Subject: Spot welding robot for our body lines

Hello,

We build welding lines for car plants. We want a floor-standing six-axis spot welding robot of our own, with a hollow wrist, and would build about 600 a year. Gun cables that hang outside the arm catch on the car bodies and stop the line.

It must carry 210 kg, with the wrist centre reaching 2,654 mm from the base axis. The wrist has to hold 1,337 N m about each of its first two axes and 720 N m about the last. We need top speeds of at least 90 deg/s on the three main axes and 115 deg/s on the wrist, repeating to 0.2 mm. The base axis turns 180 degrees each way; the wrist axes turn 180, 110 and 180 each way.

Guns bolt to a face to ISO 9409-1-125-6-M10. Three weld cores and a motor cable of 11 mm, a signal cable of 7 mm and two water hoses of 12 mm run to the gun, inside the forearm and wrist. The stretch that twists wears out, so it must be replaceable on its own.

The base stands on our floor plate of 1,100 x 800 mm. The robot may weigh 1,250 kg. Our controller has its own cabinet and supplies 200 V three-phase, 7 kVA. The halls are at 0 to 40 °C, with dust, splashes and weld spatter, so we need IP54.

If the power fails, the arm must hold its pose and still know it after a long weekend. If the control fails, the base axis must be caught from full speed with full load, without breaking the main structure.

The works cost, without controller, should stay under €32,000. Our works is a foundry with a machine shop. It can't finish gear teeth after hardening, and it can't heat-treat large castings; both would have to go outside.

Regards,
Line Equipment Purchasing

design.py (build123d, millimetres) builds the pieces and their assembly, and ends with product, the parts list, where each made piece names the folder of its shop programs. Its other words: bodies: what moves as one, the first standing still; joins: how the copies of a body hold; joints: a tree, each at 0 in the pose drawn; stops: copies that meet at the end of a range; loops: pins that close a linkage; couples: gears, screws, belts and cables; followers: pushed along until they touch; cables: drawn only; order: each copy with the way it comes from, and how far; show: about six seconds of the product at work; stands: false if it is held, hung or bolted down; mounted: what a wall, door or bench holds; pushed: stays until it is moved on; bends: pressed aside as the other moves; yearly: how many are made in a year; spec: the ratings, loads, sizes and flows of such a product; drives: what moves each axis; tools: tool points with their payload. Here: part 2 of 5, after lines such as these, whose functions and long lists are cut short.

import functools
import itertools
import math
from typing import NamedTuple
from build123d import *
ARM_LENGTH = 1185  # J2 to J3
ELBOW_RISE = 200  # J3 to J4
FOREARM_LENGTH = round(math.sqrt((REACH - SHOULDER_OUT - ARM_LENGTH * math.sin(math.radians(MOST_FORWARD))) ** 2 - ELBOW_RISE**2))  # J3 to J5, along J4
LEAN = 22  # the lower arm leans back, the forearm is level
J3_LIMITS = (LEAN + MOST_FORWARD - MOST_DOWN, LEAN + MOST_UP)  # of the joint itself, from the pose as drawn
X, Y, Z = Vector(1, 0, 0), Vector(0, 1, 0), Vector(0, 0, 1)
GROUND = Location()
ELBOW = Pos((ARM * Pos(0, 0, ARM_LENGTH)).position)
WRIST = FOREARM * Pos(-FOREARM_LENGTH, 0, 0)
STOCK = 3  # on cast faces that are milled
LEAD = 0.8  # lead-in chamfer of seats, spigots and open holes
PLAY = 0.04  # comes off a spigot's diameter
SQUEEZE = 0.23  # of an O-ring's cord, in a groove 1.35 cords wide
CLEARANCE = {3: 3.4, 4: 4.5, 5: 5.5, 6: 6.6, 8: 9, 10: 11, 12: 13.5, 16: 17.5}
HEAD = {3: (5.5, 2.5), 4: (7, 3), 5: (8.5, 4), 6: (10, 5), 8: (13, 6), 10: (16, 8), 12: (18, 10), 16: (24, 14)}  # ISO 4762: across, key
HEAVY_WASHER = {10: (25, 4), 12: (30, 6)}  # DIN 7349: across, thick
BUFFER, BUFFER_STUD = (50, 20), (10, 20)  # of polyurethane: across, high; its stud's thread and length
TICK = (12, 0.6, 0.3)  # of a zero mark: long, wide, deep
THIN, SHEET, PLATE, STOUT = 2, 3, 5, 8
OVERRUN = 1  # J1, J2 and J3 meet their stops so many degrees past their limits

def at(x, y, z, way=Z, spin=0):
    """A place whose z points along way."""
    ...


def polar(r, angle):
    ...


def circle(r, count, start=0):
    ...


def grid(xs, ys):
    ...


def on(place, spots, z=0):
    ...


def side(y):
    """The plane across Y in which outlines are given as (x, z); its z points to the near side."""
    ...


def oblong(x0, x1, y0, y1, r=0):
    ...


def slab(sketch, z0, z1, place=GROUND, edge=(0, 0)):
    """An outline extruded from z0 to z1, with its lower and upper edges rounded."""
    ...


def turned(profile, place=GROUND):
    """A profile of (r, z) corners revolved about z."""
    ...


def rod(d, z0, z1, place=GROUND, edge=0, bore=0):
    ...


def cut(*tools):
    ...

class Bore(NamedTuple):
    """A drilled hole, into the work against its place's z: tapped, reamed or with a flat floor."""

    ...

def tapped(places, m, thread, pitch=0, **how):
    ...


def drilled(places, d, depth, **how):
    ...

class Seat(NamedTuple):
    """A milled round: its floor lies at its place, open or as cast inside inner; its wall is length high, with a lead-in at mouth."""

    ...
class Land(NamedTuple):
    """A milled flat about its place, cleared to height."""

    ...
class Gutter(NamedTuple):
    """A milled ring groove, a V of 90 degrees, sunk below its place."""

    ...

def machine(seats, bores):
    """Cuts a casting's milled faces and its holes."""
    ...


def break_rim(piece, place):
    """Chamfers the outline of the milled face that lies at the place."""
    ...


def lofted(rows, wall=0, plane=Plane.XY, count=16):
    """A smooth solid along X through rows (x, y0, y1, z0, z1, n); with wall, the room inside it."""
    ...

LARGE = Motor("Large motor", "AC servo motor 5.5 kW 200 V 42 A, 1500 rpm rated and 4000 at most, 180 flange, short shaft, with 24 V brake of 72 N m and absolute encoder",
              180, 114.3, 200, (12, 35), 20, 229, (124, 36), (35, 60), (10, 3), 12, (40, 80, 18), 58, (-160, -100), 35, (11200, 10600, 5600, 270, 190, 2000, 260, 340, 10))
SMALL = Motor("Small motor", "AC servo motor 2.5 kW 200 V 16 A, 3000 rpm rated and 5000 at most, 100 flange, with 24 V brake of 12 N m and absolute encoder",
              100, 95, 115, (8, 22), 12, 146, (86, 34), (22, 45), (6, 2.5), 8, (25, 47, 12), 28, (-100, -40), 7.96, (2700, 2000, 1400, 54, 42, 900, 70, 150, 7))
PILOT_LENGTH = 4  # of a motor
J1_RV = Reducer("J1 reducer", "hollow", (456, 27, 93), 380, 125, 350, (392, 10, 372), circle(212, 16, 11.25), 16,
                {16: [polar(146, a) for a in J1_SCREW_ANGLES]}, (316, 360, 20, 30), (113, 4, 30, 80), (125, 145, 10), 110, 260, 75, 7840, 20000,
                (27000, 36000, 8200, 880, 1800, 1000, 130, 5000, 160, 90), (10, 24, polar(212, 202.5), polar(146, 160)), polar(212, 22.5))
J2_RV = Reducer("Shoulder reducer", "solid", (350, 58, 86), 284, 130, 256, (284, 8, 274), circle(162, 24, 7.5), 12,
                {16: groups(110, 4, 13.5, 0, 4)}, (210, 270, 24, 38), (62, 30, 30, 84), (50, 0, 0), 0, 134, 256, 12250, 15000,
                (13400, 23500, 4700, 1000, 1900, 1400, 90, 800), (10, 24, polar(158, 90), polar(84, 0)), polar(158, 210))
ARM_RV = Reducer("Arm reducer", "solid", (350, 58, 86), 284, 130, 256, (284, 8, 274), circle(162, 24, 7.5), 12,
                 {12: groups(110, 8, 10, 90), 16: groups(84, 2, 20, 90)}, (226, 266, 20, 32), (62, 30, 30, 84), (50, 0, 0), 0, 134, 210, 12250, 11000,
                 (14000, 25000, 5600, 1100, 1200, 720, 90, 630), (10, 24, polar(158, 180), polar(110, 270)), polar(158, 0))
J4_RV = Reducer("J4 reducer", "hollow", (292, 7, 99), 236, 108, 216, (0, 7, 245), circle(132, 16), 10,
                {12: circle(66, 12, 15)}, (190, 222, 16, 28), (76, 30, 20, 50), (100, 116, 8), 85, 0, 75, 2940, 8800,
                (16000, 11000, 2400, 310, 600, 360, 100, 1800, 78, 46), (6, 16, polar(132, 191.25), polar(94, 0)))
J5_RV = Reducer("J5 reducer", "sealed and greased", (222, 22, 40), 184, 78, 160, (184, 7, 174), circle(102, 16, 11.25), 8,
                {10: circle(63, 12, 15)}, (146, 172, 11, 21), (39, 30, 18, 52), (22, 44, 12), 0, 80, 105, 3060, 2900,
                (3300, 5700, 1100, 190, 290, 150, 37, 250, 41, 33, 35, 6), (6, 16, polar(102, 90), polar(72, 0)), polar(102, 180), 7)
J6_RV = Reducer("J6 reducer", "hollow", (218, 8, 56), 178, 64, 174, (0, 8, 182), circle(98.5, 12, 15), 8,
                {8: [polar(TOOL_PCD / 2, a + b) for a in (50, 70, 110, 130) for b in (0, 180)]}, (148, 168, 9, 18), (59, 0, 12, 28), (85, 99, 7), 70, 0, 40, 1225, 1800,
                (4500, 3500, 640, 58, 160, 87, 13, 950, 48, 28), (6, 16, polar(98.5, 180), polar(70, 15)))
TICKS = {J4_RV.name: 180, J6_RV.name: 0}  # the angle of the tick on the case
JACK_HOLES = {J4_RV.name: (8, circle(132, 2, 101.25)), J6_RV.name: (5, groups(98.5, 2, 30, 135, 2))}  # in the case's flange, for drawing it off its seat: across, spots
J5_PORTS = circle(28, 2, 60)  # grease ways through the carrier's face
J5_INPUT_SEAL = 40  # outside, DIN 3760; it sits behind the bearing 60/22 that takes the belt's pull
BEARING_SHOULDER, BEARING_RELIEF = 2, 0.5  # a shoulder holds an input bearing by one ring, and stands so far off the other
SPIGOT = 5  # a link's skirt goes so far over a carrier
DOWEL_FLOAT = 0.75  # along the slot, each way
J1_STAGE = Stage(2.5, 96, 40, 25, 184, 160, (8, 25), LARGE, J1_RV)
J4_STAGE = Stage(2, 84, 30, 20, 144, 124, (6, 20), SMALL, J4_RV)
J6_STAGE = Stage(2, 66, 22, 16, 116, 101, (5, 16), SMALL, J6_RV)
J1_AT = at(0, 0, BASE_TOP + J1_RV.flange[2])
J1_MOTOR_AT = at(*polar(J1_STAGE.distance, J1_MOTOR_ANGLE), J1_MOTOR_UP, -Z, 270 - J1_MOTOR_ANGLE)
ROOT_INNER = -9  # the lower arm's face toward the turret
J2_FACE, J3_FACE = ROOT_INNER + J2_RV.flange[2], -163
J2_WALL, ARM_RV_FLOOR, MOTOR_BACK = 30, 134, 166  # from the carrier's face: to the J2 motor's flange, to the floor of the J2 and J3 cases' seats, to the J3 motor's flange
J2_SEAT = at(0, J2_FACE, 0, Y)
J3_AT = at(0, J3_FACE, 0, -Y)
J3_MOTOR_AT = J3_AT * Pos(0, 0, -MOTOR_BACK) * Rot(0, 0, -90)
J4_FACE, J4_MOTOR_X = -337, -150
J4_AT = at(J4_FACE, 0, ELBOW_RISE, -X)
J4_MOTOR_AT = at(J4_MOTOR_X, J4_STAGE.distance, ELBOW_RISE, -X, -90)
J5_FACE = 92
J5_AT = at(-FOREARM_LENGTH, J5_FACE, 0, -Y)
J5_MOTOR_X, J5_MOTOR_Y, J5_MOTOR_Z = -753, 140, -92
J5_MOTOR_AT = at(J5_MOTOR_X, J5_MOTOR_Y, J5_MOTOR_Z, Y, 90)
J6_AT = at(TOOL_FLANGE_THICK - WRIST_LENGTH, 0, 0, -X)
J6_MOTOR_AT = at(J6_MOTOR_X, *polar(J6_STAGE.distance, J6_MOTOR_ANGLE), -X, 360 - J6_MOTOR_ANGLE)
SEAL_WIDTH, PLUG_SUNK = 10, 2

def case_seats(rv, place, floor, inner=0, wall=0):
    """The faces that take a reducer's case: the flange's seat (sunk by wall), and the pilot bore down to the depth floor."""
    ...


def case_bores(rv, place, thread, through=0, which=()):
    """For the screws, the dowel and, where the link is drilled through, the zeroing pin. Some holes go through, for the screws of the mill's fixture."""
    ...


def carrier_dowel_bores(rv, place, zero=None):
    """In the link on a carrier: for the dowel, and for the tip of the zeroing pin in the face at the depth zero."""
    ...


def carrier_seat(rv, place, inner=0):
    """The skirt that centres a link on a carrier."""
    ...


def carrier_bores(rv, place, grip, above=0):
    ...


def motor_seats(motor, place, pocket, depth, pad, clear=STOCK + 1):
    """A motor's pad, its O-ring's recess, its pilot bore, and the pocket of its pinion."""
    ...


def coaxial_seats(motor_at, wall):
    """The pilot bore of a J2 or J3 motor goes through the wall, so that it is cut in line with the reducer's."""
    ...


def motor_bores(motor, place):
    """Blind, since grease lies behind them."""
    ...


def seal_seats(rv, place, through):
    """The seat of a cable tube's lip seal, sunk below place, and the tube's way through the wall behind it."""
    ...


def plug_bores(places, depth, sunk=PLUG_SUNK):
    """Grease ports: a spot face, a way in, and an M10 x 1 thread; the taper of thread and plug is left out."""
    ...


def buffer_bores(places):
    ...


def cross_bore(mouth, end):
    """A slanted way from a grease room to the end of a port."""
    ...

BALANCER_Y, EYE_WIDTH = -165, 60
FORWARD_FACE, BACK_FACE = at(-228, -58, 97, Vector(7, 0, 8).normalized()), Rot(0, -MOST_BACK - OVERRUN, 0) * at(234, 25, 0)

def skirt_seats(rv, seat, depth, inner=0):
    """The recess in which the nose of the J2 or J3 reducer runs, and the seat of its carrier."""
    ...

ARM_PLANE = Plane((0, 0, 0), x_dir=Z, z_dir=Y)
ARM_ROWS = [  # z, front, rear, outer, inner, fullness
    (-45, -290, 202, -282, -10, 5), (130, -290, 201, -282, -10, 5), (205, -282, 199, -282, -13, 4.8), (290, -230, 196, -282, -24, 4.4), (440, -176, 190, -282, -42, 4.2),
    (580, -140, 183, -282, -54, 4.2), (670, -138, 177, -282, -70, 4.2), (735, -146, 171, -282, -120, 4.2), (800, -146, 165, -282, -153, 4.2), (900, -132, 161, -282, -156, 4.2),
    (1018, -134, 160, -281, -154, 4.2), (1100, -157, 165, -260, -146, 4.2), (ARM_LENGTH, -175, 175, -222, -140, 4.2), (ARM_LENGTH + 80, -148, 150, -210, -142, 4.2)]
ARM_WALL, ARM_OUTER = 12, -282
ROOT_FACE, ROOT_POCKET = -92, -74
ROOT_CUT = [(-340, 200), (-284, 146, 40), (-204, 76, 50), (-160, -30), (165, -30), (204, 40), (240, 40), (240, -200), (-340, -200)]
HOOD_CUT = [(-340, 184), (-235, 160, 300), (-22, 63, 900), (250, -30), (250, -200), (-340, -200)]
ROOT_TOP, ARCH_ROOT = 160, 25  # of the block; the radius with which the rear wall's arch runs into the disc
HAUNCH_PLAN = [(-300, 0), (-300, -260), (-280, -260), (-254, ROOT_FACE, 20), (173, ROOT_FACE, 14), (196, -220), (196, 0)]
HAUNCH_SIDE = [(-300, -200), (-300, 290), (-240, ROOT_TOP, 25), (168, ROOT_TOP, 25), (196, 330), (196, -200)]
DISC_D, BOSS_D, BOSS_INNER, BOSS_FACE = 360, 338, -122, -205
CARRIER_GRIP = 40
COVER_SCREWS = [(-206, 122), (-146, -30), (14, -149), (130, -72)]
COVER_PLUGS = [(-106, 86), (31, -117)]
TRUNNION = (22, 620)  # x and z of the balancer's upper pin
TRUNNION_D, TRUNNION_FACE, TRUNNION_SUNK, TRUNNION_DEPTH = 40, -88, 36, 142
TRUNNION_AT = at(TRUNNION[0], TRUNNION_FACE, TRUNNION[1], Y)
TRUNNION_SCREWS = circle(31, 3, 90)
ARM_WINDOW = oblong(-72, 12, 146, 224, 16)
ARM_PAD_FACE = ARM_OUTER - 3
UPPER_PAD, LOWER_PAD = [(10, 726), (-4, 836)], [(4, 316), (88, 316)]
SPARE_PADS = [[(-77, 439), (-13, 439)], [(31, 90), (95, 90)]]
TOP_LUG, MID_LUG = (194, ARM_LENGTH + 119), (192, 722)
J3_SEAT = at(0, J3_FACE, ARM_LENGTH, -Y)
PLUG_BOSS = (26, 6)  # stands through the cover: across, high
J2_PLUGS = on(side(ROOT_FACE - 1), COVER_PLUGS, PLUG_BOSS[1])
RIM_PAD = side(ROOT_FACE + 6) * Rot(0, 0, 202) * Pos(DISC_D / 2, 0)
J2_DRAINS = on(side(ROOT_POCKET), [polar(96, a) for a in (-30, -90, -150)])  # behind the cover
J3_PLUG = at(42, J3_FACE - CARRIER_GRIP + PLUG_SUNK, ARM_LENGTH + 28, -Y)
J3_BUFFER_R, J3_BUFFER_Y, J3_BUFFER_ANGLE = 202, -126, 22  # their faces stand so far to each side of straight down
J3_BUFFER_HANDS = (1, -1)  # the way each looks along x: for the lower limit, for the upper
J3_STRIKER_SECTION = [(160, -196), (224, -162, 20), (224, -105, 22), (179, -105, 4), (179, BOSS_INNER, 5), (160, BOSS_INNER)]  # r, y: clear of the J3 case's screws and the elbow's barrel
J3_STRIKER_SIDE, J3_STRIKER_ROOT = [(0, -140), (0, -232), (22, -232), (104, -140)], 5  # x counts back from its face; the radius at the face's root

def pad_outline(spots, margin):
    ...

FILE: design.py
@functools.cache
def lower_arm_casting():
    with BuildPart() as arm:
        add(lofted(ARM_ROWS, 0, ARM_PLANE, 22))
        cut(slab([*ROOT_CUT[:3], (-150, -60), (-340, -60)], -20, 320, side(0)))
        fillet([e for e in arm.edges(Select.NEW) if e.center().Z > ARM_ROWS[0][0] + 1], 16)
        # The hood opens downward, with an arch in its front and rear walls
        cut(slab(HOOD_CUT, -ROOT_FACE, 320, side(0), (32, 0)))
        fillet([e for e in arm.edges(Select.NEW) if e.center().Z > ARM_ROWS[0][0] + 1], 9)
        room = lofted([(-70, *ARM_ROWS[0][1:]), *ARM_ROWS[1:-3]], ARM_WALL, ARM_PLANE, 18)
        cut(room - (slab(HAUNCH_PLAN, -200, 400) & slab(HAUNCH_SIDE, 0, 300, side(0))))
        cut(*(slab([(x, 998), (x, 1082, 5), (0.5 * x, 1030), (0.5 * x, 998)], 184, 232, side(0)) for x in (-110, 134)))
        cut(slab([(-204, 20), (-184, 20), *ROOT_CUT[3:]], -20, -ROOT_FACE + 30, side(0)))
        cut(slab([(-232, -90), (ROOT_FACE, -90), (ROOT_FACE, 40, ARCH_ROOT), (-232, 40, 60)], 150, 260, at(0, 0, 0, X)))
        # Disc that holds the J2 reducer's case, with pockets behind the cover, and the lug of the rear stop
        add(rod(DISC_D, -ROOT_INNER - STOCK, -ROOT_FACE + 1, side(0), 10))
        add(slab([(-80, -50, 8), (0, -50, 8), (34, -20, 12), (34, 100, 12), (-80, 80, 8)], 44, 84, BACK_FACE * Rot(90, 0, 0)))
        add(slab([(-26, 0, 4), (60, 0), (60, 84), (-26, 40, 12)], -24, 24, BACK_FACE * at(0, 0, 0, -X, 180)))
        cut(rod(250, -ROOT_POCKET, 104, side(0)), slab([(-190, 134, 6), (-152, 98, 8), (-112, 134, 6)], 42, 100, side(0)), slab([(150, 134, 6), (150, 100, 6), (112, 134, 6)], 42, 100, side(0)))
        add([rod(d, 70, -ROOT_FACE + 1, side(0) * Pos(*spot)) for d, spot in ((24, COVER_SCREWS[0]), (32, COVER_PLUGS[1]))])
        add([rod(PLUG_BOSS[0], -PLUG_BOSS[1] - 2, 0, p, 3) for p in J2_PLUGS])
        add(slab(oblong(-18, 8, -48, 48, 6), -34, 0, RIM_PAD, (3, 3)))
        # Boss on the J3 carrier, in a scoop
        add(rod(BOSS_D, -BOSS_INNER, -BOSS_FACE, at(0, 0, ARM_LENGTH, -Y), 6))
        cut(turned([(0, -0.5), (134, -0.5, 6), (142, 90), (0, 90)], at(0, BOSS_FACE, ARM_LENGTH, -Y)))
        # Strikers of the J3 stop
        for limit, hand in zip(J3_LIMITS, J3_BUFFER_HANDS):
            face = Pos(0, 0, ARM_LENGTH) * Rot(0, limit - hand * (OVERRUN + J3_BUFFER_ANGLE) - LEAN, 0)
            add(turned(J3_STRIKER_SECTION, face * at(0, 0, 0, Y)) & slab([(hand * x, z) for x, z in J3_STRIKER_SIDE], 0, -BOSS_FACE, face * side(0)))
            fillet([e for e in arm.edges(Select.NEW) if abs(Plane(face).to_local_coords(e.center()).X) < 0.1], J3_STRIKER_ROOT)
        # Bosses of the balancer's upper pin
        add(turned([(0, -42), (44, -42, 4), (56, -6, 20), (56, TRUNNION_SUNK, 4), (0, TRUNNION_SUNK)], TRUNNION_AT))
        add(turned([(0, 0), (34, 0, 4), (42, 78), (0, 78)], at(TRUNNION[0], BALANCER_Y - EYE_WIDTH / 2 - 3, TRUNNION[1], -Y)))
        cut(slab(ARM_WINDOW, 240, 300, side(0)))
        fillet([e for e in arm.edges(Select.NEW) if e.center().Y < ARM_OUTER + ARM_WALL / 2], 5)
        # Pads and lugs
        for spots in (UPPER_PAD[:1], UPPER_PAD[1:], LOWER_PAD[:1], LOWER_PAD[1:], *SPARE_PADS):
            add(slab(pad_outline(spots, 11), -ARM_OUTER - 16, -ARM_PAD_FACE, side(0)))
        add(slab([(100, ARM_LENGTH + 80), (135, ARM_LENGTH + 40), (TOP_LUG[0] + 34, TOP_LUG[1] + 4, 20), (TOP_LUG[0] - 6, TOP_LUG[1] + 26, 20), (70, ARM_LENGTH + 130)], 170, 198, side(0), (3, 3)))
        add(slab(oblong(150, MID_LUG[0] + 14, MID_LUG[1] - 14, MID_LUG[1] + 14, 8), 232, 262, side(0), (0, 3)))
        add(slab([(185, 150), (222, 160, 10), (222, 205, 14), (185, 225)], 190, 235, side(0), (3, 3)))
    return arm.part


LOWER_ARM_SEATS = [
    Seat(at(0, ROOT_INNER, 0, Y), DISC_D + 12, STOCK + 1, J2_RV.body - 8),
    case_seats(J2_RV, J2_SEAT, ARM_RV_FLOOR, 244)[1],
    *skirt_seats(ARM_RV, J3_SEAT, 40),
    Seat(TRUNNION_AT, 84, TRUNNION_SUNK + 1),
    Seat(J3_SEAT * Pos(0, 0, CARRIER_GRIP), 246, STOCK + 1),
]
LOWER_ARM_BORES = [
    *case_bores(J2_RV, J2_SEAT, 25, ROOT_INNER - ROOT_FACE + 3),
    *carrier_bores(ARM_RV, J3_SEAT, CARRIER_GRIP),
    *carrier_dowel_bores(ARM_RV, J3_SEAT, BOSS_INNER - J3_FACE),
    *tapped(on(TRUNNION_AT, TRUNNION_SCREWS), 6, 14),
    *tapped(on(side(ARM_PAD_FACE), UPPER_PAD + LOWER_PAD + SPARE_PADS[0] + SPARE_PADS[1]), 8, 16, lead=True),
    *tapped(on(side(ROOT_FACE - 1), COVER_SCREWS), 6, 12),
    *drilled([at(TOP_LUG[0], -198, TOP_LUG[1], -Y)], 22, 30, lead=True),
    *tapped([at(MID_LUG[0], -262, MID_LUG[1], -Y)], 8, 14, lead=True),
    *plug_bores([J3_PLUG], 44),
    *plug_bores(J2_PLUGS, 38 + PLUG_BOSS[1], 0),
    *tapped([RIM_PAD * Pos(1, 35)], 4, 8),
    *tapped(on(at(0, BOSS_FACE, ARM_LENGTH, -Y), [polar(145, 129)]), 6, 12, lead=True),  # for the user's fittings
    *plug_bores(J2_DRAINS, 19, 0),
]
TRUNNION_BORE = Bore(TRUNNION_AT, TRUNNION_D, TRUNNION_DEPTH + 2, flat=True, lead=True)


def make_lower_arm():
    with BuildPart() as arm:
        add(lower_arm_casting())
        machine(LOWER_ARM_SEATS, [*LOWER_ARM_BORES, TRUNNION_BORE])
    return arm.part


# ================================================================ Elbow housing: origin on J3
J4_SEAT_X = J4_FACE + J4_RV.flange[2]
J3_SEAT_Y = J3_FACE + ARM_RV.flange[2]
BARREL_D, DRUM_D, DRUM_RIM, DRUM_BACK = 294, 368, J3_SEAT_Y - 22, J3_FACE + MOTOR_BACK + STOCK
CHEEK_FACE, CHEEK_THROUGH = -102, 55
CHEEK = [(-215, 70), (-100, 100), (10, 150), (-58, 186, 30), (-60, 318, 8), (-190, 318, 20), (-215, 290)]
CHEEK_HOLES = on(side(CHEEK_FACE), grid((-130, -90), (199, 237)))
BLOCK_AT = at(-108, -135, 287, -Y)
BLOCK_SCREWS = grid((-30, 30), (-20, 20))
ELBOW_BOX = [(-300, -152, 6), (-60, -152), (-60, 100), (-232, 80), (-300, 18, 8)]
BOX_HALF = 60
JUNCTION_AT = at(-238, BOX_HALF, -66, Y)
JUNCTION_SCREWS = grid((-45, 45), (-68, 68))
HEX_BOSS = at(-240, -101, 24, -Y)  # its pocket stays empty
J3_STOPS = [Rot(0, -hand * J3_BUFFER_ANGLE, 0) * at(-hand * BUFFER[1], J3_BUFFER_Y, -J3_BUFFER_R, X * hand) for hand in J3_BUFFER_HANDS]  # the buffers' seats
J3_LUG_SECTION = [(179, -151, 4), (229, -151, 10), (229, -84, 30), (156, -4), (156, -70), (179, -70)]  # r, y: the J3 case goes in past it
J3_LUG_FOOT = [(-120, -120), (-90, -168, 60), (-56, -232), (56, -232), (90, -168, 60), (120, -120)]  # spreads the lug's load along the drum
J3_FOOT_DEPTH, J3_LUG_ROOT = 46, 2  # from the drum's rim; the radius under the buffers
SHELF_AT, SHELF_PAD = at(-212, 10, 358), oblong(-22, 24, -106, 66, 6)
SHELF_SCREWS = grid((0,), (-45, 0, 45))
ELBOW_MARK = at(-222, -BARREL_D / 2 - 2, ELBOW_RISE, -Y)
MARK_SCREWS = grid((0,), (-14, 14))
J4_PLUGS = [at(-203, -96 + PLUG_SUNK, 326, -Y), at(-199, CHEEK_FACE + PLUG_SUNK, 86, -Y)]
J4_PORT_DEPTHS, J4_FLOOR = (75, 45), J4_RV.width + 4
J4_PORT_ENDS = [(plug * Pos(0, 0, 2 - depth)).position for plug, depth in zip(J4_PLUGS, J4_PORT_DEPTHS)]
J4_GUTTER = Gutter(J4_AT * Pos(0, 0, -J4_FLOOR), 104, 6)  # spreads the grease behind the reducer; the slanted ways start square on its flank
J3_DRAIN = J3_MOTOR_AT * Rot(180, 0, 0) * Pos(110, 0)
J4_SEAL_AT = at(-170, 0, ELBOW_RISE, -X)  # floor of the wheel's room
GUN_PAD, GUN_PAD_SCREWS = at(96, 0, ELBOW_RISE, X), grid((-58, -22), (-28,))  # for the plate at which the gun's lines are parted


@functools.cache
def elbow_casting():
    barrel = at(0, 0, ELBOW_RISE, X)
    with BuildPart() as elbow:
        add(turned([(0, J4_SEAT_X - STOCK), (BARREL_D / 2, J4_SEAT_X - STOCK), (BARREL_D / 2, -198, 20), (104, -153, 12), (0, -153)], barrel))
        add(turned([(0, DRUM_RIM), (DRUM_D / 2, DRUM_RIM, 3), (DRUM_D / 2, -46, 20), (156, DRUM_BACK, 14), (0, DRUM_BACK)], at(0, 0, 0, Y)))
        add(slab(CHEEK, 74, -CHEEK_FACE, side(0), (4, 4)))
        add(slab([(-168, 100), (0, 150), (-58, 184, 30), (-62, 250, 12), (-168, 250, 12)], 50, 78, side(0), (6, 0)))  # gusset behind the cheek
        add(slab(oblong(-51, 51, -34, 34, 4), -42, 0, BLOCK_AT, (0, 2)))
        add(slab(ELBOW_BOX, -BOX_HALF, 120, side(0), (6, 0)) & slab([(-320, 80), (-320, -54), (-190, -92, 200), (0, -92), (0, 80)], -200, 200))
        add(slab(oblong(-228, -120, 30, 150, 10), -58, 97, side(0), (0, 6)))
        add(slab([(*polar(50, 60 * k), 6) for k in range(6)], -50, 0, HEX_BOSS, (0, 3)))
        add(slab(SHELF_PAD, -60, STOCK, SHELF_AT))
        add(slab(oblong(-54, 54, -54, 54, 16), -STOCK, 72, J4_MOTOR_AT, (0, 10)))
        add(slab(oblong(-12, 12, -28, 28, 4), -12, 0, ELBOW_MARK))
        add(slab(oblong(-70, -10, -76, -16, 6), -40, 0, GUN_PAD))
        fillet(elbow.edges(Select.NEW), 6)
        # Lug of the J3 stop between the seats of its buffers, on a foot that is flush with the drum's rim
        ring = turned(J3_LUG_SECTION, at(0, 0, 0, Y))
        add(ring & slab(J3_LUG_FOOT, -J3_FOOT_DEPTH, 0, side(DRUM_RIM)))
        add(ring.split(Plane(J3_STOPS[0]), Keep.BOTTOM).split(Plane(J3_STOPS[1]), Keep.BOTTOM))
        fillet([e for e in elbow.edges(Select.NEW) if e.center().Y < DRUM_RIM + 0.1], J3_LUG_ROOT)
        cut(turned([(0, -26), (27, -26, 5), (31, 1), (0, 1)], HEX_BOSS))
        # A spare room for the user's junctions in the box, and the way of the J3 motor past it
        cut(slab(oblong(-48, 38, -56, 58, 12), -20, 1, JUNCTION_AT))
        cut(slab([(-287, -138, 10), (-150, -138, 10), (-158, 0, 200), (-150, 92, 12), (-198, 92, 12), (-198, 40, 20), (-246, 38, 20), (-287, 4, 10)], -46, 32, side(0), (8, 8)))
        cut(slab(oblong(-135, 135, -170, 112, 30), -120, -DRUM_BACK, side(0)), rod(LARGE.pilot - 2 * STOCK, -STOCK - 1, 40, J3_MOTOR_AT))
    return elbow.part


ELBOW_SEATS = [
    *case_seats(ARM_RV, J3_AT, ARM_RV_FLOOR, 236, 24),
    *coaxial_seats(J3_MOTOR_AT, MOTOR_BACK - ARM_RV_FLOOR),
    Seat(J3_MOTOR_AT * Rot(180, 0, 0), 262, STOCK + 1, LARGE.pilot - 8),
    *case_seats(J4_RV, J4_AT, J4_FLOOR, 168, 62),
    Land(SHELF_AT * Pos(1, -20) * Rot(0, 0, 90), 200, 64),
    Seat(J4_SEAL_AT, 180, 58, 96),
    *seal_seats(J4_RV, J4_SEAL_AT, 24),
    *motor_seats(SMALL, J4_MOTOR_AT, 70, 59, 150),
]
DRUM_CLAMPS = (0, 5, 17, 21)
ELBOW_BORES = [
    *case_bores(ARM_RV, J3_AT, 30, 84, DRUM_CLAMPS),
    *motor_bores(LARGE, J3_MOTOR_AT),
    *case_bores(J4_RV, J4_AT, 21),
    *motor_bores(SMALL, J4_MOTOR_AT),
    *tapped(on(BLOCK_AT, BLOCK_SCREWS), 8, 16),
    *(bore._replace(depth=CHEEK_THROUGH) for bore in tapped(CHEEK_HOLES, 6, 12, lead=True)),
    *tapped(on(JUNCTION_AT, JUNCTION_SCREWS), 6, 20),
    *tapped(on(SHELF_AT, SHELF_SCREWS), 8, 16),
    *tapped(on(GUN_PAD, GUN_PAD_SCREWS), 8, 18),
    *tapped(on(ELBOW_MARK, MARK_SCREWS), 3, 6),
    *buffer_bores(J3_STOPS),
    *(bore for plug, depth in zip(J4_PLUGS, J4_PORT_DEPTHS) for bore in plug_bores([plug], depth)),
    *(cross_bore(J4_GUTTER.flank(end), end) for end in J4_PORT_ENDS),
    *plug_bores([J3_DRAIN], 38, 0),
]


def make_elbow_housing():
    with BuildPart() as elbow:
        add(elbow_casting())
        machine([*ELBOW_SEATS, J4_GUTTER], ELBOW_BORES)
        break_rim(elbow, SHELF_AT)
    return elbow.part


# ================================================================ Forearm: origin on J4, above J3
FOREARM_ROWS = [  # x, near, far, bottom, top, fullness
    (12 - FOREARM_LENGTH, 108, 186, -112, 116, 3.5), (-1067, 108, 186, -118, 122, 3.5), (-965, 104, 186, -143, 132, 3.5), (-860, 14, 186, -171, 139, 3.4), (-770, -58, 184, -174, 140, 3.2),
    (-680, -100, 174, -157, 138, 2.8), (-580, -115, 148, -131, 130, 2.4), (-500, -116, 127, -116, 121, 2.1), (-420, -116, 117, -115, 116, 2), (J4_FACE + SPIGOT + STOCK, -118, 118, -118, 118, 2)]
FOREARM_WALL, FOREARM_FLANGE, FOREARM_BORE = 12, 32, 100
WINDOW_TOP = 80
WINDOW = [(-900, WINDOW_TOP), (-705, WINDOW_TOP, 130), (-628, -6, 62), (-742, -160, 110), (-900, -160)]
WINDOW_FACE = [(-578, -124), (-800, -40), (-800, -200), (-578, -200)]  # the flat round the window's rear end
CHEEK_INNER, CHEEK_END = 116, -850  # the wrist swings past this face
WRIST_BOSS_D, WRIST_BOSS_FACE = 252, 100
BELT_FLOOR, BELT_FACE = 154, 208
BELT_RUN = math.hypot(FOREARM_LENGTH + J5_MOTOR_X, J5_MOTOR_Z)
BELT_AT = at(-FOREARM_LENGTH, 0, 0, Y, math.degrees(math.atan2(-J5_MOTOR_Z, FOREARM_LENGTH + J5_MOTOR_X)))
BELT_RIM, BELT_COVER_R = BELT_AT * Pos(0, 0, BELT_FACE), (92, 68)
BELT_COVER_SCREWS = [polar(83, 180), polar(83, 115), polar(83, -115), *grid((110,), (-77, 77)), *grid((250,), (-69, 69)), (BELT_RUN + 15, 57), (BELT_RUN + 15, -57), (BELT_RUN + 59, 0)]
CLAMP_X, CLAMP_Z, CLAMP_PITCH = -903, -2, 104
CLAMP_POSTS = [at(CLAMP_X, CHEEK_INNER, CLAMP_Z + CLAMP_PITCH / 2 * hand, -Y) for hand in (1, -1)]
MOTOR_NEST = side(0) * Pos(J5_MOTOR_X, J5_MOTOR_Z)
RAIL_FACE = 110
RAIL_AT = at(J5_MOTOR_X - 26, RAIL_FACE, J5_MOTOR_Z - SMALL.square / 2 - 9, -Y)
RAIL_SCREWS = grid((-34, 30), (0,))
FOREARM_MARK = at(-358, -120, 0, -Y)
J4_SEAT = at(J4_FACE, 0, 0, -X)


def belt_outline(r0, r1, run=BELT_RUN):
    """Two rounds on the belt's pulleys and their tangents."""
    angle = math.degrees(math.acos((r0 - r1) / run))
    a, b = Vector(*polar(r0, angle)), Vector(*polar(r1, angle)) + X * run
    c, d = Vector(b.X, -b.Y), Vector(a.X, -a.Y)
    return Face(Wire([Edge.make_three_point_arc(a, (-r0, 0), d), Edge.make_line(d, c), Edge.make_three_point_arc(c, (run + r1, 0), b), Edge.make_line(b, a)]))


@functools.cache
def forearm_casting():
    with BuildPart() as forearm:
        add(lofted(FOREARM_ROWS))
        add(slab(oblong(-66, 66, -78, 40, 30), -J5_MOTOR_Y - 22, -88, MOTOR_NEST, (14, 14)))
        cut(slab(WINDOW_FACE, -300, 300))
        rows = [*FOREARM_ROWS[3:5], (-680, -87, *FOREARM_ROWS[5][2:]), *FOREARM_ROWS[6:-1], (J4_FACE - FOREARM_FLANGE - STOCK, *FOREARM_ROWS[-1][1:])]
        cut(lofted(rows, FOREARM_WALL, count=12) & slab(oblong(CHEEK_END + 14, 0, -200, J5_MOTOR_Y - STOCK, 10), -300, 300))
        cut(slab(oblong(-55, 55, -54, 50, 16), STOCK - J5_MOTOR_Y, -20, MOTOR_NEST), slab(oblong(-80, 26, -69, 0, 5), -RAIL_FACE, -60, MOTOR_NEST))
        add(slab(oblong(-68, 12, -69, -52, 5), -J5_MOTOR_Y - 1, -RAIL_FACE, MOTOR_NEST))
        cut(rod(132, STOCK - J5_MOTOR_Y, 10 - J5_MOTOR_Y, MOTOR_NEST))
        # The window's sill runs into the cheek in a thick, wide curve
        sill = slab([(CHEEK_END + 16, 16), (CHEEK_END + 8, 16), (CHEEK_END - 6, CHEEK_INNER + 1, 80), (CHEEK_END - 90, CHEEK_INNER + 1), (CHEEK_END - 90, 140), (CHEEK_END + 16, 140)], -200, -144)
        cut(slab(WINDOW, -RAIL_FACE, 200, side(0)) - sill)
        plan = slab([(-1400, -200), (CHEEK_END + 40, -200), (CHEEK_END, CHEEK_INNER, 20), (-1400, CHEEK_INNER)], -300, 300)
        cut((plan - sill) & slab([(-1300, -250), (-800, -250), (-800, WINDOW_TOP), (-950, WINDOW_TOP, 120), (-1047, 200), (-1300, 200)], -150, 150, side(0)))
        add(turned([(0, WRIST_BOSS_FACE), (WRIST_BOSS_D / 2, WRIST_BOSS_FACE, 4), (WRIST_BOSS_D / 2, 150, 60), (112, 190, 10), (0, 190)], at(-FOREARM_LENGTH, 0, 0, Y)))
        # Belt case on the far side
        add(slab(belt_outline(*BELT_COVER_R), J5_MOTOR_Y + 1, BELT_FACE + STOCK, BELT_AT))
        cut(slab(belt_outline(*(r - 18 for r in BELT_COVER_R)), BELT_FLOOR, BELT_FACE + 9, BELT_AT))
        cut(slab([(-1030, -62, 10), (-868, -92, 10), (-868, 18, 10), (-1030, 36, 10)], -BELT_FLOOR - 1, -CHEEK_INNER - 20, side(0)))
        cut(slab([(-1018, 20), (-868, 0), (-868, 108, 14), (-1018, 100, 14)], -163, -CHEEK_INNER - 21, side(0), (6, 0)))
        add(rod(22, -36, -1, CLAMP_POSTS[0]))
        add(slab(oblong(-12, 12, -28, 28, 4), -10, 0, FOREARM_MARK))
    return forearm.part


# The J5 motor slides 1.5 each way, with its pilot in a wider hole and thinner screws in its flange, to tension the belt
J5_MOTOR_SCREW, BELT_TAKE_UP = (6, 25), 1.5
J5_MOTOR_HOLES = on(J5_MOTOR_AT * Rot(180, 0, 0), SMALL.holes)
DRIVER_WAY = J5_MOTOR_HOLES[0] * Pos(0, 0, 210)  # a spot-faced hole in the window's lip lets a driver reach the lower rear screw
J5_MOTOR_PAD = Seat(J5_MOTOR_AT * Rot(180, 0, 0), 138, 7)
J4_WASHER_PAD = Seat(J4_SEAT * Pos(0, 0, FOREARM_FLANGE), 166, 7)
FOREARM_SEATS = [
    Seat(J4_SEAT * Pos(0, 0, -SPIGOT) * Rot(180, 0, 0), 260, STOCK + 1, J4_RV.face - 8),
    carrier_seat(J4_RV, J4_SEAT, FOREARM_BORE - 8),
    Seat(J4_SEAT * Pos(0, 0, FOREARM_FLANGE + 8) * Rot(180, 0, 0), FOREARM_BORE, FOREARM_FLANGE + 12, FOREARM_BORE),
    J4_WASHER_PAD,
    *case_seats(J5_RV, J5_AT, J5_RV.width + 2, 120, J5_FACE + J5_RV.flange[2] - WRIST_BOSS_FACE),
    J5_MOTOR_PAD,
    Land(BELT_AT * Pos(BELT_RUN / 2 - 12, 0, BELT_FACE), BELT_RUN + 180, 200),
    Seat(J5_MOTOR_AT * Pos(0, 0, -6), SMALL.pilot + 2 * BELT_TAKE_UP, 26, SMALL.pilot + 2 * BELT_TAKE_UP),
]
BOSS_CLAMPS = (4, 7, 11)
WEB_PLUGS = on(side(CHEEK_INNER), [(-1018, 6), (-1018, -48), (-884, -14)])  # shut the holes of the mill's fixture in the belt case
FOREARM_BORES = [
    *plug_bores(WEB_PLUGS, 24, 0),
    *carrier_bores(J4_RV, J4_SEAT, FOREARM_FLANGE),
    *carrier_dowel_bores(J4_RV, J4_SEAT),
    *case_bores(J5_RV, J5_AT, 19, 62, BOSS_CLAMPS),
    *tapped(J5_MOTOR_HOLES, J5_MOTOR_SCREW[0], 17),
    Bore(DRIVER_WAY, 12, 16, flat=True),
    Bore(DRIVER_WAY, 8, 70),
    *tapped(on(BELT_AT, BELT_COVER_SCREWS, BELT_FACE), 6, 14),
    *tapped(CLAMP_POSTS, 8, 24),
    *tapped(on(RAIL_AT, RAIL_SCREWS), 6, 12),
    *tapped(on(FOREARM_MARK, MARK_SCREWS), 3, 6),
]


def make_forearm():
    with BuildPart() as forearm:
        add(forearm_casting())
        machine(FOREARM_SEATS, FOREARM_BORES)
        break_rim(forearm, BELT_RIM)
    return forearm.part


# ================================================================ Wrist body: origin on the wrist centre
J6_SEAT_X = J6_AT.position.X + J6_RV.flange[2]
NOSE_D, NOSE_BACK = 219, -131
WRIST_PLATE = [(-178, -78), (-100, -110, 150), (108, -110, 107), (108, 110, 107), (-100, 110, 150), (-178, 78)]
WRIST_GRIP = 29
GUARD_AT = at(-128, -141, 29, -Y)
GUARD_SCREWS = grid((0,), (-23, 23))
J5_SEAT = at(0, J5_FACE, 0, -Y)
J6_SEAL_AT = at(-147, 0, 0, -X)  # floor of the wheel's room
J6_PLUGS = [at(NOSE_BACK, *polar(58, a), X) for a in (90, 310)]
J5_PLUGS = on(J5_SEAT, J5_PORTS, WRIST_GRIP + STOCK)
J6_POCKET = (54, 50)  # of the pinion: across, deep. Only the head of its screw goes deeper, clear of the case's screws


@functools.cache
def wrist_casting():
    with BuildPart() as wrist:
        add(turned([(0, J6_SEAT_X - STOCK), (NOSE_D / 2, J6_SEAT_X - STOCK), (NOSE_D / 2, -172, 40), (94, NOSE_BACK, 10), (0, NOSE_BACK)], at(0, 0, 0, X)))
        add(slab(WRIST_PLATE, -J5_FACE - SPIGOT - STOCK, WRIST_GRIP + STOCK - J5_FACE, side(0), (0, 5)))
        for z in (-92, 76):
            add(slab([(-160, -10), (-128, -10), (-95, 42, 60), (-30, 48, 100), (50, 72), (-140, 72), (-160, 40)], z, z + 16, edge=(4, 4)))
        add(slab([(-201, -60), (-201, -104, 6), (-165, -141, 4), (-114, -141, 4), (-114, -60)], -14, 76, edge=(4, 4)))
        fillet(wrist.edges(Select.NEW), 6)
        cut(slab(oblong(-168, -100, -120, -88, 10), 8, 60))
        add(slab(oblong(-52, 52, -52, 52, 13), -STOCK, 22, J6_MOTOR_AT, (0, 7)))
        add(turned([(0, 10), (50, 10), (50, 24, 30), (33, 66, 12), (0, 66)], J6_MOTOR_AT))
    return wrist.part


WRIST_SEATS = [
    *case_seats(J6_RV, J6_AT, J6_RV.width + 4, 136),
    Seat(J6_SEAL_AT, 144, 45, 76),
    *seal_seats(J6_RV, J6_SEAL_AT, 30),
    *motor_seats(SMALL, J6_MOTOR_AT, *J6_POCKET, 140, 14),
    Seat(J5_SEAT * Pos(0, 0, -SPIGOT) * Rot(180, 0, 0), 256, STOCK + 1, J5_RV.face - 8),
    carrier_seat(J5_RV, J5_SEAT),
]

WRIST_BORES = [
    *case_bores(J6_RV, J6_AT, 19),
    *motor_bores(SMALL, J6_MOTOR_AT),
    Bore(J6_MOTOR_AT * Pos(0, 0, J6_POCKET[1]) * Rot(180, 0, 0), 18, 5, flat=True),
    *(Bore(p, HEAVY_WASHER[10][0] + 1, 1, flat=True, above=12) for p in on(J5_SEAT, J5_RV.out_holes[10], WRIST_GRIP + 1)),
    *carrier_bores(J5_RV, J5_SEAT, WRIST_GRIP),
    *carrier_dowel_bores(J5_RV, J5_SEAT, SPIGOT),
    *plug_bores(J5_PLUGS, WRIST_GRIP + STOCK + 1, 0),
    *tapped(on(GUARD_AT, GUARD_SCREWS), 6, 14),
    *plug_bores(J6_PLUGS, 18, 0),
]


def make_wrist_body():
    with BuildPart() as wrist:
        add(wrist_casting())
        machine(WRIST_SEATS, WRIST_BORES)
    return wrist.part


# ================================================================ Servo motors: catalogue units, their inside
SIGNAL = 16  # thread of an encoder plug
SHOULDER_STEP = 6  # a motor shaft's shoulder stands so far out of the flange


def keyed(motor):
    """The section of a shaft with its key, or of the bore that takes it."""
    across, (wide, proud) = motor.shaft[0], motor.key
    return across / 2, wide, across / 2 + proud


def motor_levels(motor):
    """Front bearing, the two ends of the windings' room, rear bearing and brake disc, along the motor."""
    width, end = motor.bearing[2], 52 - motor.length
    return -6 - width, -8 - width, end, end - width, end - width - 9


def power_socket(motor):
    return at(0, motor.square / 2 + motor.plug / 2 + 4, motor.box[0], -Z)


def encoder_socket(motor):
    return at(0, motor.cap[0] / 2 + 10, -motor.length - motor.cap[1] / 2, Y)


def barrel(d, place=GROUND):
    """The threaded nose of a socket."""
    return rod(d, -1, round(0.45 * d), place)


def make_motor_housing(motor):
    half, (bore, outside, _), (m, _) = motor.square / 2, motor.bearing, motor.screw
    front, first, last, rear, _ = motor_levels(motor)
    pilot, room, brake, groove = (motor.pilot - PLAY) / 2, 0.88 * half, motor.cap[0] / 2 - 6, HEAD[m][0] / 2 + 2.5
    with BuildPart() as housing:
        add(slab(oblong(-half, half, -half, half, 0.09 * motor.square), -motor.length, 0, edge=(2, 0)))
        corner = motor.holes[0][0] - groove
        cut(*(slab(oblong(corner, half + 20, corner, half + 20, groove), -motor.length - 1, -motor.flange, Rot(0, 0, 90 * k)) for k in range(4)))
        add(turned([(0, -1), (pilot, -1), (pilot, PILOT_LENGTH - LEAD), (pilot - LEAD, PILOT_LENGTH), (0, PILOT_LENGTH)]))
        add(slab(oblong(-motor.plug / 2 - 5, motor.plug / 2 + 5, half - 8, half + motor.plug + 9, 4), *motor.box, edge=(0, 3)))
        add(barrel(motor.plug, power_socket(motor)))
        cut(turned([(0, 9), (bore / 2 + 8, 9), (bore / 2 + 8, -6), (outside / 2, -6), (outside / 2, first), (room, first), (room, last), (outside / 2, last), (outside / 2, rear),
                    (outside / 2 - 3, rear), (outside / 2 - 3, rear - 3), (brake, rear - 3), (brake, -motor.length - 1), (0, -motor.length - 1)]))
        cut(*(b.solid() for b in drilled(on(GROUND, motor.holes), CLEARANCE[m], motor.flange + 1)))
    return housing.part


def make_motor_stator(motor):
    _, first, last, _, _ = motor_levels(motor)
    outside, inside, head = 0.44 * motor.square, 0.27 * motor.square, 0.11 * motor.square
    with BuildPart() as stator:
        add(rod(2 * outside, last + head + 2, first - head - 2, bore=2 * inside))
        with BuildSketch(Plane.XY.offset(last)):
            with PolarLocations(inside, 12):
                Rectangle(3, 3)
        extrude(amount=first - last, mode=Mode.SUBTRACT)
        add(turned(oblong(inside + 3, outside - 3, last + 2, first - 2, 4)))
    return stator.part


def make_motor_rotor(motor):
    r, wide, top = keyed(motor)
    front, first, last, rear, disc = motor_levels(motor)
    seat, magnets, head, end = motor.bearing[0] / 2, 0.27 * motor.square - 0.8, 0.11 * motor.square + 2, -motor.length - motor.cap[1] / 2
    length, r = motor.shaft[1], r - PLAY / 4
    with BuildPart() as rotor:
        add(turned([(0, length), (r - LEAD, length), (r, length - LEAD), (r, SHOULDER_STEP), (seat, SHOULDER_STEP), (seat, front), (seat + 2, front), (seat + 2, first - head), (magnets, first - head),
                    (magnets, last + head), (seat + 2, last + head), (seat + 2, last), (seat, last), (seat, disc + 3), (motor.cap[0] / 2 - 10, disc + 3), (motor.cap[0] / 2 - 10, disc), (6, disc), (6, end), (0, end)]))
        with BuildSketch(Plane.YZ.offset(r - 2)):
            with Locations((0, (length + SHOULDER_STEP) / 2)):
                SlotOverall(length - SHOULDER_STEP - 6, wide - PLAY / 2, rotation=90)
        extrude(amount=top - r + 2)
        cut(rod(motor.draw, length - 2.5 * motor.draw, length + 1))
    return rotor.part


def make_motor_brake(motor):
    disc, outside = motor_levels(motor)[4], motor.cap[0] / 2 - 6
    with BuildPart() as brake:
        add(turned([(8, disc - 0.3), (outside - 3, disc - 0.3), (outside - 3, disc - 5), (outside, disc - 5), (outside, -motor.length), (8, -motor.length)]))
    return brake.part


def make_motor_encoder(motor):
    with BuildPart() as encoder:
        add(rod(0.6 * motor.cap[0], 0, 0.7 * motor.cap[1], at(0, 0, -motor.length, -Z), 3))
        cut(rod(12.4, -motor.length - motor.cap[1] / 2 - 1, 0))
    return encoder.part


def make_motor_cap(motor):
    (across, high), place = motor.cap, at(0, 0, -motor.length, -Z)
    with BuildPart() as cap:
        add(rod(across, 0, high - 1, place, 4))
        add(rod(across - 18, 1, high, place, 0.8))
        add(slab(oblong(-14, 14, -14, 14, 3), -16, 0, encoder_socket(motor)))
        add(barrel(SIGNAL, encoder_socket(motor)))
        cut(rod(across - 7, -1, high - 4, place, 2), *(rod(6, high - 3, high + 1, p) for p in on(place, circle(across / 2 - 7, 4, 45))))
    return cap.part


def make_bearing_ring(size, outer=False):
    """One ring of a ball bearing, standing on z = 0; the inner one carries the row of balls."""
    bore, outside, width = size
    middle, ball = (bore + outside) / 4, min(0.14 * (outside - bore), 0.33 * width)
    r0, r1 = (middle + 0.6 * ball, outside / 2) if outer else (bore / 2, middle - 0.6 * ball)
    with BuildPart() as ring:
        with BuildSketch(Plane.XZ):
            with Locations(((r0 + r1) / 2, width / 2)):
                Rectangle(r1 - r0, width)
            with Locations((middle, width / 2)):
                Circle(ball + PLAY * outer, mode=Mode.SUBTRACT if outer else Mode.ADD)
        revolve(axis=Axis.Z)
    return ring.part


def make_lip_seal(shaft, outside, width):
    """DIN 3760, standing on z = 0 with its closed face up; its rubber case is 0.3 over its seat."""
    r, wall, heel, lip = outside / 2 + 0.15, 0.14 * (outside - shaft), shaft / 2 + 0.65, shaft / 2 - 0.055 * (outside - shaft)
    with BuildPart() as seal:
        add(turned([(r, 0.5), (r, width), (heel, width), (heel, width / 2), (lip, width / 4), (heel, 1), (heel + wall - 0.5, 1), (heel + wall - 0.5, width - 2), (r - wall, width - 2), (r - wall, 0), (r - 0.5, 0)]))
    return seal.part


def make_o_ring(bore, cord):
    with BuildPart() as ring:
        Torus((bore + cord) / 2, cord / 2)
    return ring.part


def plug_mouth(d, angled=True):
    """Where the cable leaves a plug; z points along the cable."""
    return at(1.5 * d, 0, 1.25 * d, X) if angled else at(0, 0, 2.2 * d)


CODE_STEP, CODE_DEPTH = 70, 5


def coding(d, code, mouth, play=0):
    """The mouth of a coded socket, or with play what enters it: a round with a wide key, and a narrow one so many steps further round."""
    r, z0, z1 = d / 2 - 3 - play, mouth - CODE_DEPTH + play, mouth + 1
    return [rod(2 * r, z0, z1), *(slab(oblong(0, r + 1.5, play - half, half - play), z0, z1, Rot(0, 0, CODE_STEP * k)) for k, half in ((0, 2), (code, 1)))]


def make_plug(d, angled=True, code=0):
    """A keyed circular plug whose coupling nut screws on a socket's nose, and whose back shell clamps the cable."""
    nose, neck = round(0.45 * d), 0.85 * d
    with BuildPart() as plug:
        add(rod(d + 6, 1, nose + 6, edge=2))
        if angled:
            with BuildLine(Plane.XZ):
                FilletPolyline((0, nose + 1), (0, 1.25 * d), (d, 1.25 * d), radius=d / 2)
            with BuildSketch(Plane.XY.offset(nose + 1)):
                Circle(neck / 2)
            sweep()
        else:
            add(rod(neck, nose + 1, 1.8 * d))
        add(rod(neck + 3, -0.6 * d, 0, plug_mouth(d, angled), 2))
        cut(rod(d, 0, nose))
        if code:
            add(coding(d, code, nose, 0.2))
    return plug.part


ENCODERS, WELD = 40, 50  # noses of the socket that all six encoders share, and of the weld current's
SHELLS = {LARGE.plug: (70, 56, 4), WELD: (64, 50, 4), ENCODERS: (52, 42, 4), SMALL.plug: (38, 30, 3), SIGNAL: (28, 21, 3)}  # by the nose: the square flange, the pitch of its screws, their thread
SOCKET_FLANGE, SOCKET_BACK, SOCKET_NECK = 6, 35, PLATE + 1


class Socket(NamedTuple):
    """A flanged socket, screwed behind a plate. No two of one nose have the same code, so each takes only its own plug (IEC 60204-1, 13.4.5)."""

    d: float
    code: int
    spot: tuple

    @property
    def screw(self):
        return SHELLS[self.d][2]

    @property
    def holes(self):
        """About its own middle."""
        return grid(*[(-SHELLS[self.d][1] / 2, SHELLS[self.d][1] / 2)] * 2)


def back_shell(d):
    return round(0.78 * d)


def make_socket(socket):
    """Its flange bears on the plate's back at z = 0."""
    d, half = socket.d, SHELLS[socket.d][0] / 2
    with BuildPart() as shell:
        add(slab(oblong(-half, half, -half, half, 3), -SOCKET_FLANGE, 0))
        add(rod(d, -1, SOCKET_NECK + round(0.45 * d)))
        add(rod(back_shell(d), 1, SOCKET_BACK, Rot(180, 0, 0), 1.5))
        cut(*(rod(socket.screw, -SOCKET_FLANGE - 1, 1, p) for p in on(GROUND, socket.holes)))
        cut(*coding(d, socket.code, SOCKET_NECK + round(0.45 * d)))
    return shell.part


def make_coded_plug(socket):
    return make_plug(socket.d, False, socket.code)


BOOT = (12, 57)  # of a shelf socket's boot: where it starts and ends behind the plate


def make_socket_boot():
    """Pushed over a socket's back; its tail grips the cable."""
    bore, tail = back_shell(SMALL.plug) / 2 - 0.2, SMALL_CABLE / 2 - 0.2
    return revolved([(bore, -BOOT[0]), (18, -BOOT[0], 2), (18, -SOCKET_BACK - 6, 3), (tail + 4, -BOOT[1], 1), (tail, -BOOT[1]), (tail, -SOCKET_BACK), (bore, -SOCKET_BACK)])


HOSE = (12, 8)  # of the gun's cooling water: across, bore
UNION, UNION_HEX, UNION_ENDS = (16, 1.5), (22, 7), (18, -28)  # DIN 2353 bulkhead union 10 L: thread, pitch; across flats, thick; its two ends
UNION_NUT, HOSE_END = (24, 8), (19, 16, 9, 42)  # across flats, thick; the hose end's swivel nut: across flats, long, its thread; its whole length


def hexagon(across, z0, z1):
    return slab(circle(across / math.sqrt(3), 6), z0, z1)


def make_water_coupling():
    """Its hexagon bears on the plate's face at z = 0."""
    with BuildPart() as coupling:
        add(hexagon(UNION_HEX[0], 0, UNION_HEX[1]))
        add(rod(UNION[0], *UNION_ENDS[::-1], edge=LEAD))
        cut(rod(HOSE[1], UNION_ENDS[1] - 1, UNION_ENDS[0] + 1))
    return coupling.part


def make_coupling_nut():
    across, thick = UNION_NUT
    with BuildPart() as nut:
        add(hexagon(across, 0, thick) & turned([(UNION[0] / 2, 0), (across / 2, 0), (across / 2 + 2.6, 1.5), (across / 2 + 2.6, thick - 1.5), (across / 2, thick), (UNION[0] / 2, thick)]))
    return nut.part


def make_hose_end():
    """Crimped on its hose; its swivel nut draws it on a union's end at z = 0."""
    across, length, engaged, whole = HOSE_END
    with BuildPart() as end:
        add(hexagon(across, -engaged, length - engaged))
        add(rod(HOSE[0] + 4, 0, whole - engaged, edge=1))
        cut(rod(UNION[0], -engaged - 1, 0), rod(HOSE[1], -1, whole))
    return end.part


# ================================================================ Cycloidal reducers: bought units; their pins, lobes and teeth are left out
COLLAR_THICK, TOOL_SPIGOT, TUBE_PIN = 4, 3, (4, 8)  # a cable tube's collar lies in the carrier's face, and a pin makes it turn with it
COLLAR_PLAY = 0.3  # end play, so that the link on the carrier bears on its face alone
COLLARS = {J4_RV.name: (110, COLLAR_THICK + COLLAR_PLAY, 49), J6_RV.name: (90, COLLAR_THICK + TOOL_SPIGOT + COLLAR_PLAY, 40.5)}  # the recess: across, deep, radius of the pin
INPUT_GEARS = {J2_RV.name: (120, 80), ARM_RV.name: (96, 60)}  # on a motor's shaft: from its flange to the gear's end, length of the draw screw
PULLEY_FACE, PULLEY_BACK = 197, 172  # y of the J5 pulleys' outer face, and of the large one's shoulder


def crank_spots(rv, turn=0):
    return circle(rv.crank[0], 3, rv.crank[1] + turn)


def disc_thick(rv):
    return round(0.3 * (rv.room[1] - rv.room[0]))


def spur_depths(rv):
    return rv.room[0] + disc_thick(rv) + 2, rv.room[1] - disc_thick(rv) - 2


def sun_radius(rv):
    return rv.crank[0] - rv.crank[3] / 2 - 0.2


def ring_radius(rv):
    """Of the ring of pins in the case."""
    return rv.main[1] / 2 - 2


def o_ring_depth(rv):
    return rv.flange[2] + 2.5 + rv.cord


def o_ring_bore(rv):
    return rv.body - 1.6 * rv.cord


def carrier_ring(rv):
    """Bore, cord and depth of the O-ring that seals a carrier on its link, or on the cable tube that turns with it."""
    return (rv.face_ring, 3, 1.5 * (1 - SQUEEZE)) if rv.face_ring else (rv.tube - 0.4, 2, COLLARS[rv.name][1] + 5)


def carrier_groove(rv):
    bore, cord, depth = carrier_ring(rv)
    if rv.face_ring:
        return rod(bore + 2.5 * cord, -2 * depth, 1, bore=bore - 0.2 * cord)
    return rod(rv.tube + 2 * cord * (1 - SQUEEZE), -depth - 0.7 * cord, 0.7 * cord - depth)


def tube_pin_at(rv):
    _, depth, r = COLLARS[rv.name]
    return Pos(r, 0, -depth - 0.6 * TUBE_PIN[1])


def tick(r0, r1, z0, z1, angle):
    return slab(oblong(r0, r1, -TICK[1] / 2, TICK[1] / 2), z0, z1, Rot(0, 0, angle))


def dowel_slot(rv, spot, face):
    """Sunk into the face, against its z."""
    with BuildSketch() as slot:
        SlotCenterToCenter(2 * DOWEL_FLOAT, rv.dowels[0] + PLAY / 2)
    return slab(slot.face(), -rv.dowels[1] / 2 - 1, 1, Pos(*spot) * Rot(0, 0, math.degrees(math.atan2(spot[1], spot[0]))) * face)


def make_reducer_case(rv):
    (across, front, seat), (nose, start, seal), (_, outside, _, first) = rv.flange, rv.nose, rv.main
    pilot, groove, floor = rv.body / 2 - PLAY, o_ring_depth(rv), o_ring_bore(rv) / 2
    with BuildPart() as case:
        add(turned([(seal / 2, -start), *([(nose / 2, -start, 1), (nose / 2, -front)] if nose else []), (across / 2, -front, 1), (across / 2, -seat, 0.8), (pilot, -seat),
                    (pilot, 0.7 * rv.cord - groove), (floor, 0.7 * rv.cord - groove), (floor, -0.7 * rv.cord - groove), (pilot, -0.7 * rv.cord - groove), (pilot, LEAD - rv.width), (pilot - LEAD, -rv.width),
                    (outside / 2, -rv.width), (outside / 2, -rv.room[1]), (ring_radius(rv), -rv.room[1]), (ring_radius(rv), -rv.room[0]), (outside / 2, -rv.room[0]), (outside / 2, -first), (seal / 2, -first)]))
        if rv is J1_RV:  # scallops between the screws
            cut(*(slab(oblong(nose / 2 + 8, across, -24, 24, 10), -front - 40, 0, Rot(0, 0, 22.5 * k), (8, 0)) for k in range(16)))
        cut(*(b.solid() for b in drilled(on(GROUND, rv.case_holes, -front), CLEARANCE[rv.case_screw], seat - front + 1, flat=True)))
        cut(dowel_slot(rv, rv.dowels[2], at(0, 0, -seat, -Z)))
        if rv.zero:
            cut(rod(rv.dowels[0], -seat - 1, 1 - front, Pos(*rv.zero)))
        if rv.name in JACK_HOLES:
            hole, spots = JACK_HOLES[rv.name]
            cut(*(rod(hole, -seat - 1, 1 - front, p) for p in on(GROUND, spots)))
        if rv.name in TICKS:
            cut(tick(across / 2 - TICK[2], across, -seat - 1, 0, TICKS[rv.name]), tick(seal / 2 - 1, across, -front - TICK[2], 0, TICKS[rv.name]))
    return case.part


def make_reducer_carrier(rv):
    (bore, _, _, first), (front, back), (shaft, outside, width) = rv.main, rv.room, rv.sun
    face, seat, journal = rv.face / 2 - PLAY, bore / 2, rv.crank[2]
    hole = (shaft / 2 + 1 if rv is J1_RV else rv.tube / 2 + 0.6) if rv.tube else shaft / 2 + 2 if rv is J2_RV else 6
    collar, sunk, _ = COLLARS.get(rv.name, (0, 0, 0))
    recess = [(hole, -sunk), (collar / 2, -sunk), (collar / 2, -0.6), (collar / 2 + 0.6, 0)] if collar else [(hole, 0)] if width else [(hole, -2), (62, -2), (62, 0)]
    with BuildPart() as carrier:
        add(turned([*recess, (face - LEAD, 0), (face, -LEAD), (face, 1 - first), (seat + 2, 1 - first), (seat + 2, -first), (seat, -first), (seat, -front), (hole, -front)]))
        add(turned([(shaft / 2 + 2, -back), (seat, -back), (seat, -rv.end), (seat + 2, -rv.end), (seat + 2, -rv.width), (shaft / 2 + 2, -rv.width)]))
        add([rod(1.3 * journal, -back - 1, 1 - front, p) for p in on(GROUND, crank_spots(rv, 60))])
        cut(carrier_groove(rv), dowel_slot(rv, rv.dowels[3], GROUND))
        if collar:
            cut(rod(TUBE_PIN[0], 0, TUBE_PIN[1], tube_pin_at(rv)))
        if rv is J6_RV:
            cut(tick(TOOL_D / 2, face + 1, -TICK[2], 1, TICKS[rv.name]))
        if rv is J5_RV:
            cut(rod(J5_INPUT_SEAL, -rv.width - 1, -back), *(rod(6, -front - 1, 1, p) for p in on(GROUND, J5_PORTS)))
        if width:
            cut(rod(outside, -back - width, -back), rod(outside, -front, width - front))
            cut(rod(outside - 2 * BEARING_SHOULDER, -back - width - BEARING_RELIEF, width - front + BEARING_RELIEF))
        cut(*(rod(journal, -back - 6, 6 - front, p) for p in on(GROUND, crank_spots(rv))))
        cut(*(rod(m, -2 * m - 2, 1, p) for m, spots in rv.out_holes.items() for p in on(GROUND, spots)))
    return carrier.part


def make_reducer_disc(rv):
    journal = rv.crank[2]
    with BuildPart() as disc:
        with BuildSketch():
            Circle(ring_radius(rv) - 0.5)
            Circle(max(sun_radius(rv), rv.sun[0] / 2) + 2, mode=Mode.SUBTRACT)
            with Locations(*crank_spots(rv)):
                Circle(journal / 2 + 2, mode=Mode.SUBTRACT)
            with Locations(*crank_spots(rv, 60)):
                Circle(0.65 * journal + 2, mode=Mode.SUBTRACT)
        extrude(amount=disc_thick(rv))
    return disc.part


def make_reducer_crank(rv):
    (front, back), (a, b), r, gear = rv.room, spur_depths(rv), rv.crank[2] / 2, rv.crank[3] / 2
    with BuildPart() as crank:
        add(turned([(0, 6 - front), (r, 6 - front), (r, -front), (r + 2, -front), (r + 2, -a), (gear, -a), (gear, -b), (r + 2, -b), (r + 2, -back), (r, -back), (r, -back - 6), (0, -back - 6)]))
    return crank.part


def hub_bore(motor, z0, z1):
    """A keyed bore for a motor's shaft, DIN 6885."""
    r, wide, top = keyed(motor)
    return rod(2 * r, z0, z1), slab(oblong(0, top + 0.3, -wide / 2, wide / 2), z0, z1)


def make_input_gear(rv):
    """Of the J2 and J3 reducers; it sits on the motor's shaft, in the motor's frame."""
    length, end, r = LARGE.shaft[1], INPUT_GEARS[rv.name][0], rv.sun[0] / 2
    with BuildPart() as gear:
        add(turned([(CLEARANCE[LARGE.draw] / 2, SHOULDER_STEP), (r, SHOULDER_STEP), (r, length + 4), (sun_radius(rv), length + 5), (sun_radius(rv), end), (CLEARANCE[LARGE.draw] / 2, end)]))
        cut(*hub_bore(LARGE, 0, length + 1))
    return gear.part


def make_input_shaft():
    """Of the J5 reducer, with a key for its pulley."""
    (front, back), width = J5_RV.room, J5_RV.sun[2]
    (r, wide, top), shoulder, end = keyed(SMALL), J5_FACE - PULLEY_BACK, J5_FACE - PULLEY_FACE + 1
    with BuildPart() as input_shaft:
        add(turned([(0, width - front - 0.5), (r, width - front - 0.5), (r, -front), (sun_radius(J5_RV), -front), (sun_radius(J5_RV), -back), (r, -back), (r, -back - width), (r + 1.5, -back - width), (r + 1.5, shoulder),
                    (r - PLAY / 4, shoulder), (r - PLAY / 4, end + LEAD), (r - LEAD, end), (0, end)]))
        with BuildSketch(Plane.YZ.offset(r - 2)):
            with Locations((0, (shoulder + end) / 2)):
                SlotOverall(shoulder - end - 4, wide - PLAY / 2, rotation=90)
        extrude(amount=top - r + 2)
        cut(rod(SMALL.draw, end - 1, end + 2.5 * SMALL.draw))
    return input_shaft.part


def mesh(stage, rv_at, motor_at):
    """Places of the centre sleeve, the wheel and the rotor of a spur stage, tooth in gap."""
    axis = (rv_at.inverse() * motor_at * Pos(0, 0, stage.motor.shaft[1])).position
    centre = (motor_at.inverse() * rv_at).position
    sleeve = rv_at * Rot(0, 0, math.degrees(math.atan2(axis.Y, axis.X)))
    return sleeve, sleeve * Pos(0, 0, axis.Z) * Rot(180 * (axis.Z < 0), 0, 0), motor_at * Rot(0, 0, math.degrees(math.atan2(centre.Y, centre.X)) + 180 / stage.pinion)


STAGES = {"J1": (J1_STAGE, *mesh(J1_STAGE, J1_AT, J1_MOTOR_AT)), "J4": (J4_STAGE, *mesh(J4_STAGE, ELBOW * J4_AT, ELBOW * J4_MOTOR_AT)), "J6": (J6_STAGE, *mesh(J6_STAGE, WRIST * J6_AT, WRIST * J6_MOTOR_AT))}


def sleeve_flange(axis):
    """Where a wheel bears on its centre sleeve, in the reducer's frame."""
    _, sleeve, wheel, _ = STAGES[axis]
    return sleeve.inverse() * wheel


def make_centre_sleeve(axis):
    stage, place = STAGES[axis][0], sleeve_flange(axis)
    (front, back), (shaft, _, width), m, inside = stage.rv.room, stage.rv.sun, stage.screw[0], stage.rv.tube + 5
    face = place.position.Z
    with BuildPart() as sleeve:
        add(rod(shaft, min(face, 0.5 - back - width), max(face, width - front - 0.5), bore=inside))
        add(rod(2 * sun_radius(stage.rv), -back, -front, bore=inside))
        if stage is J1_STAGE:  # its gear reaches past the outer rings
            cut(*(rod(stage.flange, z, z + BEARING_RELIEF, bore=shaft + 2 * BEARING_SHOULDER) for z in (-back, -front - BEARING_RELIEF)))
        add(rod(stage.flange, -1.5 * m, 0, place, bore=inside))
        add(rod(shaft - PLAY, -1, stage.grip, place, LEAD, inside))
        cut(*(rod(m, -1.5 * m - 1, 1, p) for p in on(place, stage.holes)))
    return sleeve.part


# ================================================================ Spur gears, cable tubes, tool flange
# The flanks run at up to 18 m/s: they are hobbed with stock, press-quenched, and power-honed from the ground bore to ISO 1328 grade 6.
# A gear shop does the honing, for which this shop has no machine
BACKLASH, HONING = 0.08, 0.03  # off each finished tooth; the stock on each flank
PRESSURE_ANGLE = 20
QUENCH_RADIUS = 0.8  # in the corners of what is hardened
